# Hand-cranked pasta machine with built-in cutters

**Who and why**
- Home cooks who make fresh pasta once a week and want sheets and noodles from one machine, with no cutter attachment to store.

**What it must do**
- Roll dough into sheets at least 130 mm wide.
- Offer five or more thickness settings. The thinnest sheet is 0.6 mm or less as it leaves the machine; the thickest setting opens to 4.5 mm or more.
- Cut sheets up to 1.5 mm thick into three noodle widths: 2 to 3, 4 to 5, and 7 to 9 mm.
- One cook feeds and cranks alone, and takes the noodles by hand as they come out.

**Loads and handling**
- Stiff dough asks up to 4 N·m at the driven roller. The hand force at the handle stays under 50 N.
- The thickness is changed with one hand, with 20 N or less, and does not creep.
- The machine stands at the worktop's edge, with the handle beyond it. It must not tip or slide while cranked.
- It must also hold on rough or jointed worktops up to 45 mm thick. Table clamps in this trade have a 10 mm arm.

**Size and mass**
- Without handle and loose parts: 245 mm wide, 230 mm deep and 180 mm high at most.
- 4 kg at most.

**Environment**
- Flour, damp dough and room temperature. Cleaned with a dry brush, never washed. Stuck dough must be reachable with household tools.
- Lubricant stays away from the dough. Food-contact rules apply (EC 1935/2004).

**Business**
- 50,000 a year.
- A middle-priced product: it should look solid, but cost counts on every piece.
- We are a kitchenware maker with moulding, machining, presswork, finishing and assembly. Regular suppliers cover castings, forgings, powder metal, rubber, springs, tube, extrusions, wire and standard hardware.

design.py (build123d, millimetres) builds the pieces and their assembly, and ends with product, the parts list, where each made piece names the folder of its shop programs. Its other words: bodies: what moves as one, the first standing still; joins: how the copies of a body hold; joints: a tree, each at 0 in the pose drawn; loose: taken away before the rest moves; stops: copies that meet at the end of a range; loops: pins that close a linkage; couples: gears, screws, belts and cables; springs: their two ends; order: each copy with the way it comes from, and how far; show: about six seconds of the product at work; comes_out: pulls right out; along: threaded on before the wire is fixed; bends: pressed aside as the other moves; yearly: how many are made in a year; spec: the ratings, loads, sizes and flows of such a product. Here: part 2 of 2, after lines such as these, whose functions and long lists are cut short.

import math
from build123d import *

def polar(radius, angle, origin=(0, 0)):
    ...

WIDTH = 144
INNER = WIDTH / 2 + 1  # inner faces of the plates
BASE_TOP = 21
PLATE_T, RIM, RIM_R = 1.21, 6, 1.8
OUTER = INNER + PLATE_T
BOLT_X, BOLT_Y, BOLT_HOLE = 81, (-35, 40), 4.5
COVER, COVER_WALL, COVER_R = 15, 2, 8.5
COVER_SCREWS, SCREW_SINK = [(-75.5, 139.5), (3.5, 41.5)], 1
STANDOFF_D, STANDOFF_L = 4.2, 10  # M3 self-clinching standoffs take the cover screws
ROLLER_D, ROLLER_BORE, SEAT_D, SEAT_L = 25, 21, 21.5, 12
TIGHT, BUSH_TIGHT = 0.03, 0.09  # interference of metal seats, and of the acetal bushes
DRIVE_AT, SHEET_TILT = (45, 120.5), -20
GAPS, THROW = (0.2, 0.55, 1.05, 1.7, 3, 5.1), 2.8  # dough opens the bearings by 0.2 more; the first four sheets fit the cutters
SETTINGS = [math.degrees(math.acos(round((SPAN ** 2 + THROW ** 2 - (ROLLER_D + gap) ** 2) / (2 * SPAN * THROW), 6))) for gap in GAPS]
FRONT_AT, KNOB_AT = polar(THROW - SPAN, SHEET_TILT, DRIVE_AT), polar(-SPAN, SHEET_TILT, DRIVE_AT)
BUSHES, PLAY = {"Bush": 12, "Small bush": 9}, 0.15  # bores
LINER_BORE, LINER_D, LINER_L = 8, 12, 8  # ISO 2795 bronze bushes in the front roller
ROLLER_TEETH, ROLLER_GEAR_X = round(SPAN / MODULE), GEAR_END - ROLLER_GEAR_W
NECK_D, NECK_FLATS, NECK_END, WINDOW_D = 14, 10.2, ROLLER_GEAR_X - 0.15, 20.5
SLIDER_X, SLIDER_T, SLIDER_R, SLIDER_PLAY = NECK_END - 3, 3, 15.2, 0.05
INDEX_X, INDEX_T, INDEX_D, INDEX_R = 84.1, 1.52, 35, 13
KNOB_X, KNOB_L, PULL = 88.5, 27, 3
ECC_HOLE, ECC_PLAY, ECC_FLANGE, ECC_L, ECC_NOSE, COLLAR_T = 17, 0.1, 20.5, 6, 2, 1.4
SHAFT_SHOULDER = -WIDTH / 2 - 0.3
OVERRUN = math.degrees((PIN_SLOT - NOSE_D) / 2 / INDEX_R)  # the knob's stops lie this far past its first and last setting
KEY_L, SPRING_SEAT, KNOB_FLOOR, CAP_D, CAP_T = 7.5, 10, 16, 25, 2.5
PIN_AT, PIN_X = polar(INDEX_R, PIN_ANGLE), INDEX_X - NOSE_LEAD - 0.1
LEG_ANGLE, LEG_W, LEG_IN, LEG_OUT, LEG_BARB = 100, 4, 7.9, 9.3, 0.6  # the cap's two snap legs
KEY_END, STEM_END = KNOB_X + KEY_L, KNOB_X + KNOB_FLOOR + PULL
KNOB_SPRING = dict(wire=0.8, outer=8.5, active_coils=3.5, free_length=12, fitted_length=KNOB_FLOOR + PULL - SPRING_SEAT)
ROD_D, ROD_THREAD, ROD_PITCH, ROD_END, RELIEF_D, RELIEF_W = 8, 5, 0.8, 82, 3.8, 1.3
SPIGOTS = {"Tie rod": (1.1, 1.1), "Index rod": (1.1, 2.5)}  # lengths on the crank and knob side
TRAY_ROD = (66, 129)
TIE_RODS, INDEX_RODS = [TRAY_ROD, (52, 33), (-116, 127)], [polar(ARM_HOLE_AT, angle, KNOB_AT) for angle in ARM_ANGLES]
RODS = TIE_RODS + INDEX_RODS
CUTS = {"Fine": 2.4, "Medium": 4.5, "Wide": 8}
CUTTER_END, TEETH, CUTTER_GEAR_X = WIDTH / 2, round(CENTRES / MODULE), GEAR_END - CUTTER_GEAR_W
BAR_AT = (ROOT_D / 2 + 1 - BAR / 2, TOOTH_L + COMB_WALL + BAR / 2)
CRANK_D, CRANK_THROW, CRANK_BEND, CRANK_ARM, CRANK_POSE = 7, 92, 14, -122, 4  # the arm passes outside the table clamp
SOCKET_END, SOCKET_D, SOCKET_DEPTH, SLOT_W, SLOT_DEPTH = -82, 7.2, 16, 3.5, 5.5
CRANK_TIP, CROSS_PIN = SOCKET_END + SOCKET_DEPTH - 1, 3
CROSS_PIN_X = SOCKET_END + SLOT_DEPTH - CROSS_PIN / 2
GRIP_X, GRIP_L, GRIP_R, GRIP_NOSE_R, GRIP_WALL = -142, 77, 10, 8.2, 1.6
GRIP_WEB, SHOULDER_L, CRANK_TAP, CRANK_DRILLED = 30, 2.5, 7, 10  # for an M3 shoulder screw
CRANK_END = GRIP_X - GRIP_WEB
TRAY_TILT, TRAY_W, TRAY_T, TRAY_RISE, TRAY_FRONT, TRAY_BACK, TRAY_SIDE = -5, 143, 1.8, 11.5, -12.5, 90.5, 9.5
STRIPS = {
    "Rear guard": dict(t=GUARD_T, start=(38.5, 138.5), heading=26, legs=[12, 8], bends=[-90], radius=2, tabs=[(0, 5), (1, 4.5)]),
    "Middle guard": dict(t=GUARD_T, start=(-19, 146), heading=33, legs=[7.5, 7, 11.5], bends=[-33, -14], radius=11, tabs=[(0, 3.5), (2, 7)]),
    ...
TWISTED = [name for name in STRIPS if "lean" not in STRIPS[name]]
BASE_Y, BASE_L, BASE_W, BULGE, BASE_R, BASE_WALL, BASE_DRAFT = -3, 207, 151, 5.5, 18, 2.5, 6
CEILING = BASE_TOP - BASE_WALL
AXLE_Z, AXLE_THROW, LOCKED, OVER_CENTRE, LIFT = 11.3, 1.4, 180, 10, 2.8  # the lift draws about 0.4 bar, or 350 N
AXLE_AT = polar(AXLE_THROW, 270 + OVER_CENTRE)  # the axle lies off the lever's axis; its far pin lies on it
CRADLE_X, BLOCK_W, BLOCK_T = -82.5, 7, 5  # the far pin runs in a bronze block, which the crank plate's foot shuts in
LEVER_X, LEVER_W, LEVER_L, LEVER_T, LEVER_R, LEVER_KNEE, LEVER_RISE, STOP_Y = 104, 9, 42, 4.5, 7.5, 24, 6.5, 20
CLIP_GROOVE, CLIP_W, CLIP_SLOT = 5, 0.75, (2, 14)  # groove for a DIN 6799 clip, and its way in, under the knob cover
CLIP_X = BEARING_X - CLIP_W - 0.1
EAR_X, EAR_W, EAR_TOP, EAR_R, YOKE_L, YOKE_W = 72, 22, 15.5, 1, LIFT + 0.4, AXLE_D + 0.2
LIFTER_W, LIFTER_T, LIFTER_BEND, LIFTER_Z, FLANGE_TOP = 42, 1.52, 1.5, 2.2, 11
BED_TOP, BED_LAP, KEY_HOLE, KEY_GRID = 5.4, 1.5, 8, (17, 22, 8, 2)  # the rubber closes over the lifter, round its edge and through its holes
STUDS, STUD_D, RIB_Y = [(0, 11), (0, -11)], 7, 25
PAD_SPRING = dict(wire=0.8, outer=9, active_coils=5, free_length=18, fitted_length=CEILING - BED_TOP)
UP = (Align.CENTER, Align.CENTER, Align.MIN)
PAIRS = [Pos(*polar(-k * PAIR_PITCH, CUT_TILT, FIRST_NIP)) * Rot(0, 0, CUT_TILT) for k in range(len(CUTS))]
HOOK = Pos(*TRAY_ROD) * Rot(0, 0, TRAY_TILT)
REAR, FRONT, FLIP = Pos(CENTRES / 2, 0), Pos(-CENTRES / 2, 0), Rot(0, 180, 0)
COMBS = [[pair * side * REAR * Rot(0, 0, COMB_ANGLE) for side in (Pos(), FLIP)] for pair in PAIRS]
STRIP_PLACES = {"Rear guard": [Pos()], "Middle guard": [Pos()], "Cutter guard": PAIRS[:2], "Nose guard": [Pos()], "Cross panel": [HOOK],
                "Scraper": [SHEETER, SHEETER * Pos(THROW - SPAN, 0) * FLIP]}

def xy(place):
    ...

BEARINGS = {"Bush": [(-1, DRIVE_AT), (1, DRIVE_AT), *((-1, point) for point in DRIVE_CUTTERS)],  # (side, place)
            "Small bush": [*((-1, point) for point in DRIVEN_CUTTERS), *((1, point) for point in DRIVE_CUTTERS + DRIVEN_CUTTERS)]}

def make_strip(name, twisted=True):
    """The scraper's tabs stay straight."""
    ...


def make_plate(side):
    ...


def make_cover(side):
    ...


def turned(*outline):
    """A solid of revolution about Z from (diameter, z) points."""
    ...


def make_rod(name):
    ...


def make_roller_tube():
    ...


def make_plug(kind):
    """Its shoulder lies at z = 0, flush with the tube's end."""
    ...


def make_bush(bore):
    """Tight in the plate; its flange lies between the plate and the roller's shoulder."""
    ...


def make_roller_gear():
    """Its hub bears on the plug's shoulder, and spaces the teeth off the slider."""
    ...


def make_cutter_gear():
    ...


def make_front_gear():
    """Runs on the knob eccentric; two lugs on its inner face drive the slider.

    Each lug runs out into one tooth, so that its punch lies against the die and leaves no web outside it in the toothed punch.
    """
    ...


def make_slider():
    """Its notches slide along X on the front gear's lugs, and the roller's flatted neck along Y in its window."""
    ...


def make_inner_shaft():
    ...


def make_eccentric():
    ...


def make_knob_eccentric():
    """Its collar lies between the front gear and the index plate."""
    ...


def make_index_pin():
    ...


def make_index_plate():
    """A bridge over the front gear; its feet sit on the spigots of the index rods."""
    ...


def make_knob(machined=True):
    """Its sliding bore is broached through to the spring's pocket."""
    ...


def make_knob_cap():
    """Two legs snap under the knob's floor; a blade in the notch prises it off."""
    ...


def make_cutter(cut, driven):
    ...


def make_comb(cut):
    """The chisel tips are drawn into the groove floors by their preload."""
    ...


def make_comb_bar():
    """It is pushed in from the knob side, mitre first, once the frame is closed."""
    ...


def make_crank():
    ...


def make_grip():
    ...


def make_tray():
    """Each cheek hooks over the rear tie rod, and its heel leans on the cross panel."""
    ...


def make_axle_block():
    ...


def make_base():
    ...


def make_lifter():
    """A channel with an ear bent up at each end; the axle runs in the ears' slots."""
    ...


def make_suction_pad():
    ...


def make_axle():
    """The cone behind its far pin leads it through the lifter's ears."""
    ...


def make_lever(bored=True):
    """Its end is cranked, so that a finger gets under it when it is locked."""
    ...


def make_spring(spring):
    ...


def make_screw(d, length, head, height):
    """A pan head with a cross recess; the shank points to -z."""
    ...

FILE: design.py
def make_nut(d, flats, hexagon, height):
    """A lock nut's nylon collar stands above its hexagon."""
    with BuildPart() as part:
        with BuildSketch():
            RegularPolygon(flats / 2, 6, major_radius=False)
        extrude(amount=hexagon)
        Cylinder(flats / 2 - 0.5, height, align=UP)
        Hole(d / 2)
    return part.part


def make_ring(bore, outside, height):
    return turned((bore, 0), (outside, 0), (outside, height), (bore, height))

def make_clip():
    with BuildPart() as part:
        with BuildSketch():
            Circle(5.5)
            Circle(CLIP_GROOVE / 2, mode=Mode.SUBTRACT)
            Rectangle(4.1, 6, align=(Align.CENTER, Align.MIN), mode=Mode.SUBTRACT)
        extrude(amount=0.7)
    return part.part


def make_shoulder_screw():
    return turned((0, -SHOULDER_L - 4.5), (3, -SHOULDER_L - 4.5), (3, -SHOULDER_L), (4, -SHOULDER_L), (4, 0), (7, 0), (7, 1.8), (0, 1.8)) - Pos(0, 0, 1.8) * Box(8, 0.8, 1.8)


def at(x, place=(0, 0), turn=0):
    """From the side view into the machine, x along its width."""
    return Location(Plane.YZ.offset(x)) * (place if isinstance(place, Location) else Pos(*place)) * Rot(0, 0, turn)


if __name__ == "__main__":
    rods, bushes = {name: make_rod(name) for name in SPIGOTS}, {name: make_bush(bore) for name, bore in BUSHES.items()}
    nut, tube, liner = make_nut(5, 8, 4.7, 4.7), make_roller_tube(), make_ring(LINER_BORE, LINER_D + TIGHT, LINER_L)
    cutter_gear, combs, comb_bar = make_cutter_gear(), [make_comb(cut) for cut in CUTS.values()], make_comb_bar()
    screw, small_nut, washer, cover_screw = make_screw(4, 10, 8, 3.1), make_nut(4, 7, 3.2, 5), make_ring(4.3, 12, 1), make_screw(3, 8, 5.6, 2.4)
    strips, pad_spring = {name: make_strip(name) for name in STRIPS}, make_spring(PAD_SPRING)
    standoff, axle = make_ring(3, STANDOFF_D, STANDOFF_L), at(0, Pos(BASE_Y, AXLE_Z) * Pos(*AXLE_AT), OVER_CENTRE)
    base, crank = Pos(0, BASE_Y), at(0, DRIVE_AT, CRANK_POSE)
    bolts = [(s * BOLT_X, y) for s in (-1, 1) for y in BOLT_Y]
    assembly = Compound(children=[
        at(-INNER) * make_plate(-1),  # Crank plate-1
        at(INNER) * make_plate(1),  # Knob plate-1
        at(-INNER) * make_cover(-1),  # Crank cover-1
        at(INNER) * make_cover(1),  # Knob cover-1
        *[at(s * (INNER + COVER - SCREW_SINK), p) * Rot(0, 90 - 90 * s, 0) * cover_screw for s in (-1, 1) for p in COVER_SCREWS],  # Cover screw
        *[at(s * INNER, p) * Rot(0, 90 - 90 * s, 0) * standoff for s in (-1, 1) for p in COVER_SCREWS],  # Standoff
        *[at(0, p) * rods["Tie rod"] for p in TIE_RODS],  # Tie rod
        *[at(0, p) * rods["Index rod"] for p in INDEX_RODS],  # Index rod
        *[at(-OUTER, p) * FLIP * nut for p in RODS],  # Rod nut
        *[at(OUTER + INDEX_T * (p in INDEX_RODS), p) * nut for p in RODS],  # Rod nut
        at(0) * strips["Rear guard"],  # Rear guard-1
        at(0) * strips["Middle guard"],  # Middle guard-1
        *[at(0, p) * strips["Cutter guard"] for p in STRIP_PLACES["Cutter guard"]],  # Cutter guard
        at(0) * strips["Nose guard"],  # Nose guard-1
        at(0, HOOK) * strips["Cross panel"],  # Cross panel-1
        *[at(0, p) * strips["Scraper"] for p in STRIP_PLACES["Scraper"]],  # Scraper
        *[at(0, p) * tube for p in (DRIVE_AT, FRONT_AT)],  # Roller tube
        at(-WIDTH / 2, DRIVE_AT, CRANK_POSE) * FLIP * make_plug("Socket"),  # Socket plug-1
        at(WIDTH / 2, DRIVE_AT, SHEET_TILT + 180 / ROLLER_TEETH) * make_plug("Gear"),  # Gear plug-1
        at(-WIDTH / 2, FRONT_AT) * FLIP * make_plug("Plain"),  # Plain plug-1
        at(WIDTH / 2, FRONT_AT, SHEET_TILT + 90) * make_plug("Neck"),  # Neck plug-1
        *[at(s * (WIDTH / 2 - SEAT_L + 2), FRONT_AT) * Rot(0, 90 - 90 * s, 0) * liner for s in (-1, 1)],  # Roller bush
        *[at(s * INNER, p) * Rot(0, 90 - 90 * s, 0) * bushes["Bush"] for s, p in BEARINGS["Bush"]],  # Bush
        *[at(s * INNER, p) * Rot(0, 90 - 90 * s, 0) * bushes["Small bush"] for s, p in BEARINGS["Small bush"]],  # Small bush
        at(ROLLER_GEAR_X, DRIVE_AT, SHEET_TILT + 180 / ROLLER_TEETH) * make_roller_gear(),  # Roller gear-1
        at(ROLLER_GEAR_X, KNOB_AT, SHEET_TILT + 90) * make_front_gear(),  # Front gear-1
        at(SLIDER_X, KNOB_AT, SHEET_TILT + 90) * make_slider(),  # Slider-1
        at(0, FRONT_AT, SHEET_TILT) * make_inner_shaft(),  # Inner shaft-1
        at(SHAFT_SHOULDER - ECC_L, KNOB_AT, SHEET_TILT) * make_eccentric(),  # Eccentric-1
        at(ROLLER_GEAR_X, KNOB_AT, SHEET_TILT) * make_knob_eccentric(),  # Knob eccentric-1
        at(OUTER, KNOB_AT) * make_index_plate(),  # Index plate-1
        at(KNOB_X, KNOB_AT, SHEET_TILT) * make_knob(),  # Knob-1
        at(KNOB_X + KNOB_L - CAP_T, KNOB_AT, SHEET_TILT + LEG_ANGLE) * make_knob_cap(),  # Knob cap-1
        at(PIN_X, KNOB_AT, SHEET_TILT) * Pos(*PIN_AT) * make_index_pin(),  # Index pin-1
        at(KNOB_X + SPRING_SEAT, FRONT_AT) * make_spring(KNOB_SPRING),  # Knob spring-1
        at(SHAFT_SHOULDER - ECC_L, FRONT_AT) * FLIP * washer,  # Washer-1
        at(STEM_END, FRONT_AT) * washer,  # Washer-2
        at(SHAFT_SHOULDER - ECC_L - 1, FRONT_AT) * FLIP * screw,  # Screw-1
        at(STEM_END + 1, FRONT_AT) * screw,  # Screw-2
        at(0, PAIRS[0] * REAR) * make_cutter(CUTS["Fine"], False),  # Fine drive cutter-1
        at(0, PAIRS[0] * FRONT, 180 / TEETH) * make_cutter(CUTS["Fine"], True),  # Fine driven cutter-1
        at(0, PAIRS[1] * REAR) * make_cutter(CUTS["Medium"], False),  # Medium drive cutter-1
        at(0, PAIRS[1] * FRONT, 180 / TEETH) * make_cutter(CUTS["Medium"], True),  # Medium driven cutter-1
        at(0, PAIRS[2] * REAR) * make_cutter(CUTS["Wide"], False),  # Wide drive cutter-1
        at(0, PAIRS[2] * FRONT, 180 / TEETH) * make_cutter(CUTS["Wide"], True),  # Wide driven cutter-1
        *[at(CUTTER_GEAR_X, pair * side, turn) * cutter_gear for pair in PAIRS for side, turn in ((REAR, 0), (FRONT, 180 / TEETH))],  # Cutter gear
        *[at(0, p) * combs[0] for p in COMBS[0]],  # Fine comb
        *[at(0, p) * combs[1] for p in COMBS[1]],  # Medium comb
        *[at(0, p) * combs[2] for p in COMBS[2]],  # Wide comb
        *[at(0, p * Pos(*BAR_AT)) * Rot(180 * k, 0, 0) * comb_bar for pair in COMBS for k, p in enumerate(pair)],  # Comb bar
        crank * make_crank(),  # Crank-1
        crank * Pos(-6, 0, CROSS_PIN_X) * Rot(0, 90, 0) * make_ring(1.8, CROSS_PIN, 12),  # Cross pin-1

        crank * Pos(CRANK_THROW, 0, GRIP_X) * FLIP * make_grip(),  # Grip-1
        crank * Pos(CRANK_THROW, 0, CRANK_END - SHOULDER_L) * FLIP * make_shoulder_screw(),  # Grip screw-1
        at(0, HOOK) * make_tray(),  # Tray-1
        base * make_base(),  # Base-1
        *[Pos(*p, CEILING) * FLIP * washer for p in bolts],  # Washer
        *[Pos(*p, CEILING - 1) * FLIP * screw for p in bolts],  # Screw
        *[Pos(*p, BASE_TOP + PLATE_T) * small_nut for p in bolts],  # Base nut
        base * make_suction_pad(),  # Suction pad-1
        base * make_lifter(),  # Lifter-1
        *[base * Pos(*p, BED_TOP) * pad_spring for p in STUDS],  # Pad spring
        at(CRADLE_X - BLOCK_T, (BASE_Y, AXLE_Z)) * make_axle_block(),  # Axle block-1
        axle * make_axle(),  # Axle-1
        at(LEVER_X, (BASE_Y, AXLE_Z)) * make_lever(),  # Lever-1
        axle * Pos(0, 0, CLIP_X + 0.025) * Rot(0, 0, 180 - OVER_CENTRE) * make_clip(),  # Clip-1
    ])

RED, BRIGHT = "#b8141a plastic", "polished stainless steel"
X, Z, FROM_CRANK, FROM_BELOW = [1, 0, 0], [0, 0, 1], [-1, 0, 0], [0, 0, -1]
MADE = {
    ("steel DC01", "chrome"): ["Crank plate", "Knob plate"],
    ("ABS", RED): ["Crank cover", "Knob cover", "Base", "Tray", "Grip"],
    ("ABS", "chrome"): ["Knob cap"],
    ("stainless steel 430", BRIGHT): ["Rear guard", "Middle guard", "Cutter guard", "Nose guard", "Cross panel"],
    ("stainless spring steel 301", "stainless steel"): ["Scraper"],
    ("stainless steel 304", BRIGHT): ["Roller tube", "Comb bar"],
    ("stainless steel 303", BRIGHT): ["Socket plug", "Gear plug", "Plain plug", "Neck plug", *(f"{cut} {role} cutter" for cut in CUTS for role in ("drive", "driven"))],
    ("free-cutting steel 11SMnPb30", "nickel"): ["Inner shaft", "Axle", "Index pin"],
    ("free-cutting steel 11SMn30", "nickel"): [*SPIGOTS],  # lead-free, as dough passes the rods
    ("steel C45", "chrome"): ["Crank"],
    ("structural steel S355", "zinc steel"): ["Index plate", "Lifter"],
    ("sintered steel", "steel"): ["Roller gear", "Front gear", "Slider", "Cutter gear"],
    ("sintered bronze", "bronze"): ["Eccentric", "Knob eccentric", "Axle block"],
    ("acetal (POM)", "white plastic"): [*BUSHES, *(f"{cut} comb" for cut in CUTS)],
    ("zinc", "chrome"): ["Knob", "Lever"],
    ("rubber NBR", "black rubber"): ["Suction pad"],
    ("stainless steel 304", "stainless steel"): ["Knob spring", "Pad spring"],
}
pieces = {name: {"folder": name.lower().replace(" ", "_"), "material": material, "finish": finish} for (material, finish), names in MADE.items() for name in names}
for name in (*STRIPS, *(f"{cut} comb" for cut in CUTS)):
    pieces[name]["set" if name in TWISTED else "flexible"] = True

pieces.update({
    "Screw": {"bought": "ISO7045 M4x10"}, "Base nut": {"bought": "ISO10511 M4"}, "Rod nut": {"bought": "ISO4032 M5"},
    "Cover screw": {"bought": "ISO7045 M3x8", "finish": "nickel"}, "Standoff": {"bought": "STANDOFF M3x10"},
    "Clip": {"bought": "DIN6799 5"},
    "Roller bush": {"bought": "oil-filled bronze bush ISO 2795 8 x 12 x 8, food-grade oil", "material": "sintered bronze", "finish": "bronze", "grams": 3.4},
    "Washer": {"bought": "large washer ISO 7093 M4", "material": "steel", "finish": "zinc steel", "grams": 0.8},
    "Cross pin": {"bought": "spring pin ISO 8752 3 x 12", "material": "spring steel", "finish": "steel", "grams": 0.4},
    "Grip screw": {"bought": "shoulder screw DIN 923 M3 x 2.5 with locking patch", "material": "steel", "finish": "nickel", "grams": 1,
                   "threads": [{"male": True, "d": 3, "pitch": 0.5, "from": [0, 0, -SHOULDER_L], "to": [0, 0, -SHOULDER_L - 4.5]}]},
})
pieces["Crank"]["threads"] = [{"male": False, "d": 3, "pitch": 0.5, "from": [CRANK_THROW, 0, CRANK_END], "to": [CRANK_THROW, 0, CRANK_END + CRANK_TAP]}]
for name, spigots in SPIGOTS.items():
    pieces[name]["threads"] = [{"male": True, "d": ROD_THREAD, "pitch": ROD_PITCH, "from": [0, 0, s * (INNER + spigot + RELIEF_W)], "to": [0, 0, s * ROD_END]}
                               for s, spigot in zip((-1, 1), spigots)]


def put(way, travel, *copies):
    return [{"put": [copy], "from": way, "travel": travel} for copy in copies]


def numbered(name, first, last):
    return [f"{name}-{k}" for k in range(first, last + 1)]


def group(name, first, steps, way, travel):
    return [{"group": name, "steps": [{"put": [first]}, *steps]}, *put(way, travel, "@" + name)]


def hinge(name, on, moves, point, **more):
    return {"name": name, "type": "hinge", "on": on, "moves": moves, "at": [0, *point], "axis": X, **more}


CUTTERS = [(f"{cut} {role} cutter", xy(pair * side)) for cut, pair in zip(CUTS, PAIRS) for role, side in (("drive", REAR), ("driven", FRONT))]
GUARDS = ["Cross panel-1", "Rear guard-1", "Middle guard-1", "Cutter guard-1", "Cutter guard-2", "Nose guard-1"]
COMB_COPIES = [f"{cut} comb-{k}" for cut in CUTS for k in (1, 2)]
CRANK_BUSHES, KNOB_BUSHES = ([f"{name}-{k + 1}" for name in BUSHES for k, (s, _) in enumerate(BEARINGS[name]) if s == side] for side in (-1, 1))
GAP_RANGE, SHOWN_GAP = [round(-SETTINGS[-1] - OVERRUN, 1), round(OVERRUN, 1)], round(-SETTINGS[4], 1)
TRAY_UP = [0, *polar(1, 90 + TRAY_TILT)]
product = {
    "name": "Pasta machine",
    "yearly": 50000,
    "pieces": pieces,
    "bodies": {
        "frame": ["Base-1"],
        "drive roller": ["Roller tube-1", "Socket plug-1", "Gear plug-1", "Roller gear-1"],
        "crank": ["Crank-1", "Cross pin-1", "Grip screw-1"],
        "grip": ["Grip-1"],
        "eccentric": ["Inner shaft-1", "Eccentric-1", "Knob eccentric-1", "Washer-1", "Washer-2", "Screw-1", "Screw-2"],
        "front roller": ["Roller tube-2", "Plain plug-1", "Neck plug-1", "Roller bush-1", "Roller bush-2"],
        "front gear": ["Front gear-1"],
        "slider": ["Slider-1"],
        "knob": ["Knob-1", "Knob cap-1", "Index pin-1"],
        **{name: [f"{name}-1", f"Cutter gear-{k + 1}"] for k, (name, _) in enumerate(CUTTERS)},
        "lever": ["Axle-1", "Lever-1", "Clip-1"],
        "pad": ["Suction pad-1", "Lifter-1"],
        "tray": ["Tray-1"],
    },
    "joins": [
        ["Socket plug-1", "Roller tube-1", "press"], ["Gear plug-1", "Roller tube-1", "press"],
        ["Plain plug-1", "Roller tube-2", "press"], ["Neck plug-1", "Roller tube-2", "press"],
        ["Roller bush-1", "Plain plug-1", "press"], ["Roller bush-2", "Neck plug-1", "press"],
        *([copy, plate, "press"] for plate, copies in (("Crank plate-1", CRANK_BUSHES), ("Knob plate-1", KNOB_BUSHES)) for copy in copies),
        *([guard, plate, "stake"] for guard in GUARDS for plate in ("Crank plate-1", "Knob plate-1")),
        *([f"Standoff-{k}", "Crank plate-1" if k < 3 else "Knob plate-1", "press"] for k in range(1, 5)),
        ["Index pin-1", "Knob-1", "press"], ["Knob cap-1", "Knob-1", "snap"], ["Cross pin-1", "Crank-1", "press"],
        ["Lever-1", "Axle-1", "press"], ["Clip-1", "Axle-1", "snap"], ["Suction pad-1", "Lifter-1", "overmould"],
    ],
    "joints": [
        hinge("crank", "frame", "drive roller", DRIVE_AT, holds_by="hand", after={"gap": 0}),
        # the crank also plugs into the socket of each drive cutter, and turns that pair
        {"name": "unplug", "type": "slide", "on": "drive roller", "moves": "crank", "at": [SOCKET_END, *DRIVE_AT], "axis": FROM_CRANK, "range": [0, 25], "comes_out": True},
        hinge("grip", "crank", "grip", polar(CRANK_THROW, CRANK_POSE, DRIVE_AT)),
        hinge("gap", "frame", "eccentric", KNOB_AT, range=GAP_RANGE, after={"pull": PULL}, holds_by=["Index pin-1", "Index plate-1"]),
        {"name": "pull", "type": "slide", "on": "eccentric", "moves": "knob", "at": [KNOB_X, *FRONT_AT], "axis": X, "range": [0, PULL]},
        hinge("front roller", "eccentric", "front roller", FRONT_AT),
        hinge("front gear", "frame", "front gear", KNOB_AT),
        {"name": "slider", "type": "slide", "on": "front gear", "moves": "slider", "at": [SLIDER_X + SLIDER_T / 2, *KNOB_AT], "axis": [0, *polar(1, SHEET_TILT + 90)], "range": [-THROW, THROW]},
        *(hinge(name.lower(), "frame", name, point) for name, point in CUTTERS),
        hinge("lever", "frame", "lever", (BASE_Y, AXLE_Z), range=[0, LOCKED]),
        # only the pad's middle rises; its rim stays sealed on the counter
        {"name": "lift", "type": "slide", "on": "frame", "moves": "pad", "at": [0, BASE_Y, AXLE_Z], "axis": Z, "range": [0, LIFT]},
        {"name": "tray", "type": "slide", "on": "frame", "moves": "tray", "at": [0, *TRAY_ROD], "axis": TRAY_UP, "range": [0, 35], "loose": True},
    ],
    "stops": [
        *({"joint": "gap", "at": end, "between": ["Index pin-1", "Knob cover-1"]} for end in GAP_RANGE),
        {"joint": "pull", "at": 0, "between": ["Knob-1", "Knob eccentric-1"]}, {"joint": "pull", "at": PULL, "between": ["Knob-1", "Washer-2"]},
        *({"joint": "lever", "at": end, "between": ["Lever-1", "Base-1"]} for end in (0, LOCKED)),
    ],
    "loops": [{"between": ["pad", "lever"], "type": "slot", "at": [EAR_X - LIFTER_T / 2, BASE_Y + AXLE_AT[0], AXLE_Z + AXLE_AT[1]], "axis": X, "along": [0, 1, 0]},
              *({"between": ["slider", "front roller"], "type": "slot", "at": [SLIDER_X + SLIDER_T / 2, *polar(s * NECK_D / 4, SHEET_TILT, FRONT_AT)], "axis": X,
                 "along": [0, *polar(1, SHEET_TILT)]} for s in (1, -1))],  # the two ends of the neck's flats
    "couples": [
        {"follows": "front gear", "drive": "crank", "ratio": -1, "between": ["Front gear-1", "Roller gear-1"]},
        *({"follows": f"{cut.lower()} driven cutter", "drive": f"{cut.lower()} drive cutter", "ratio": -1,
           "between": [f"Cutter gear-{2 * k + 2}", f"Cutter gear-{2 * k + 1}"]} for k, cut in enumerate(CUTS)),
    ],
    "bends": [["Scraper-2", "Roller tube-2"], ["Suction pad-1", "Base-1"]],
    "springs": [
        {"copy": "Knob spring-1", "from": ["knob", [KNOB_X + SPRING_SEAT, *FRONT_AT]], "to": ["eccentric", [STEM_END, *FRONT_AT]]},
        *({"copy": f"Pad spring-{k + 1}", "from": ["pad", [x, y + BASE_Y, BED_TOP]], "to": ["frame", [x, y + BASE_Y, CEILING]]} for k, (x, y) in enumerate(STUDS)),
    ],
    "order": [
        {"put": ["Crank plate-1"]},
        *put(X, 20, *CRANK_BUSHES, "Standoff-1", "Standoff-2", *numbered("Tie rod", 1, 3), *numbered("Index rod", 1, 2)), *put(FROM_CRANK, 15, *numbered("Rod nut", 1, 5)),
        *put(X, 170, *GUARDS),  # their crank-side tabs are twisted now, so that they stand upright for the knob plate
        *group("drive roller", "Roller tube-1", put(FROM_CRANK, 20, "Socket plug-1") + put(X, 20, "Gear plug-1"), X, 170),
        *group("inner shaft", "Inner shaft-1", put(FROM_CRANK, 15, "Eccentric-1", "Washer-1", "Screw-1"), FROM_CRANK, 200),
        *group("front roller", "Roller tube-2", group("plain end", "Plain plug-1", put(X, 15, "Roller bush-1"), FROM_CRANK, 20)
               + group("neck end", "Neck plug-1", put(FROM_CRANK, 15, "Roller bush-2"), X, 20), X, 190),
        *(step for cut in CUTS for step in group(f"{cut} cutters", f"{cut} drive cutter-1", put([0, -1, 0], 20, f"{cut} driven cutter-1"), X, 170)),
        *put(X, 170, "Scraper-1", "Scraper-2"),
        *group("knob side", "Knob plate-1", put(FROM_CRANK, 15, *KNOB_BUSHES, "Standoff-3", "Standoff-4"), X, 45),
        *put(X, 45, *numbered("Rod nut", 6, 8), "Slider-1", "Roller gear-1", "Front gear-1", "Knob eccentric-1", "Index plate-1"),
        *put(X, 15, "Rod nut-9", "Rod nut-10"),
        *(step for k, comb in enumerate(COMB_COPIES) for step in put(FROM_BELOW, 25, comb) + put(X, 170, f"Comb bar-{k + 1}")),
        *group("base", "Base-1", put(Z, 20, "Axle block-1"), FROM_BELOW, 30), *put(FROM_BELOW, 30, *numbered("Washer", 3, 6), *numbered("Screw", 3, 6)),
        *put(Z, 8, *numbered("Base nut", 1, 4)), *put(FROM_BELOW, 25, "Pad spring-1", "Pad spring-2"),
        *group("pad", "Lifter-1", put(FROM_BELOW, 10, "Suction pad-1"), FROM_BELOW, 25),  # these two leave the mould as one
        *group("lever", "Axle-1", put(X, 30, "Lever-1"), X, 200), *put(Z, 25, "Clip-1"), *put(X, 15, *numbered("Cutter gear", 1, 6)),
        *put(FROM_CRANK, 25, "Crank cover-1", "Cover screw-1", "Cover screw-2"), *put(X, 45, "Knob cover-1", "Cover screw-3", "Cover screw-4"),
        *group("knob", "Knob-1", put(FROM_CRANK, 15, "Index pin-1"), X, 35), *put(X, 25, "Knob spring-1", "Washer-2", "Screw-2", "Knob cap-1"),
        *put(TRAY_UP, 60, "Tray-1"),
        *group("crank", "Crank-1", put([0, *polar(-1, CRANK_POSE)], 15, "Cross pin-1") + put(FROM_CRANK, 60, "Grip-1", "Grip screw-1"), FROM_CRANK, 30),
    ],
    "show": [
        {"move": {"lever": LOCKED}, "seconds": 0.8},
        {"move": {"pull": PULL}, "seconds": 0.3}, {"move": {"gap": SHOWN_GAP}, "seconds": 0.7}, {"move": {"pull": 0}, "seconds": 0.3},
        {"move": {"crank": 720, "gap": SHOWN_GAP, **{f"{cut.lower()} drive cutter": 720 for cut in CUTS}}, "seconds": 4, "steady": True},
    ],
    "spec": {"grams": 3400, "loads": [{"joint": "crank", "newton_metres": 4}],
             "work": [{"drive": "lever", "by": "hand", "out": "lift", "travel": 2.7, "newtons": 350}]},
}
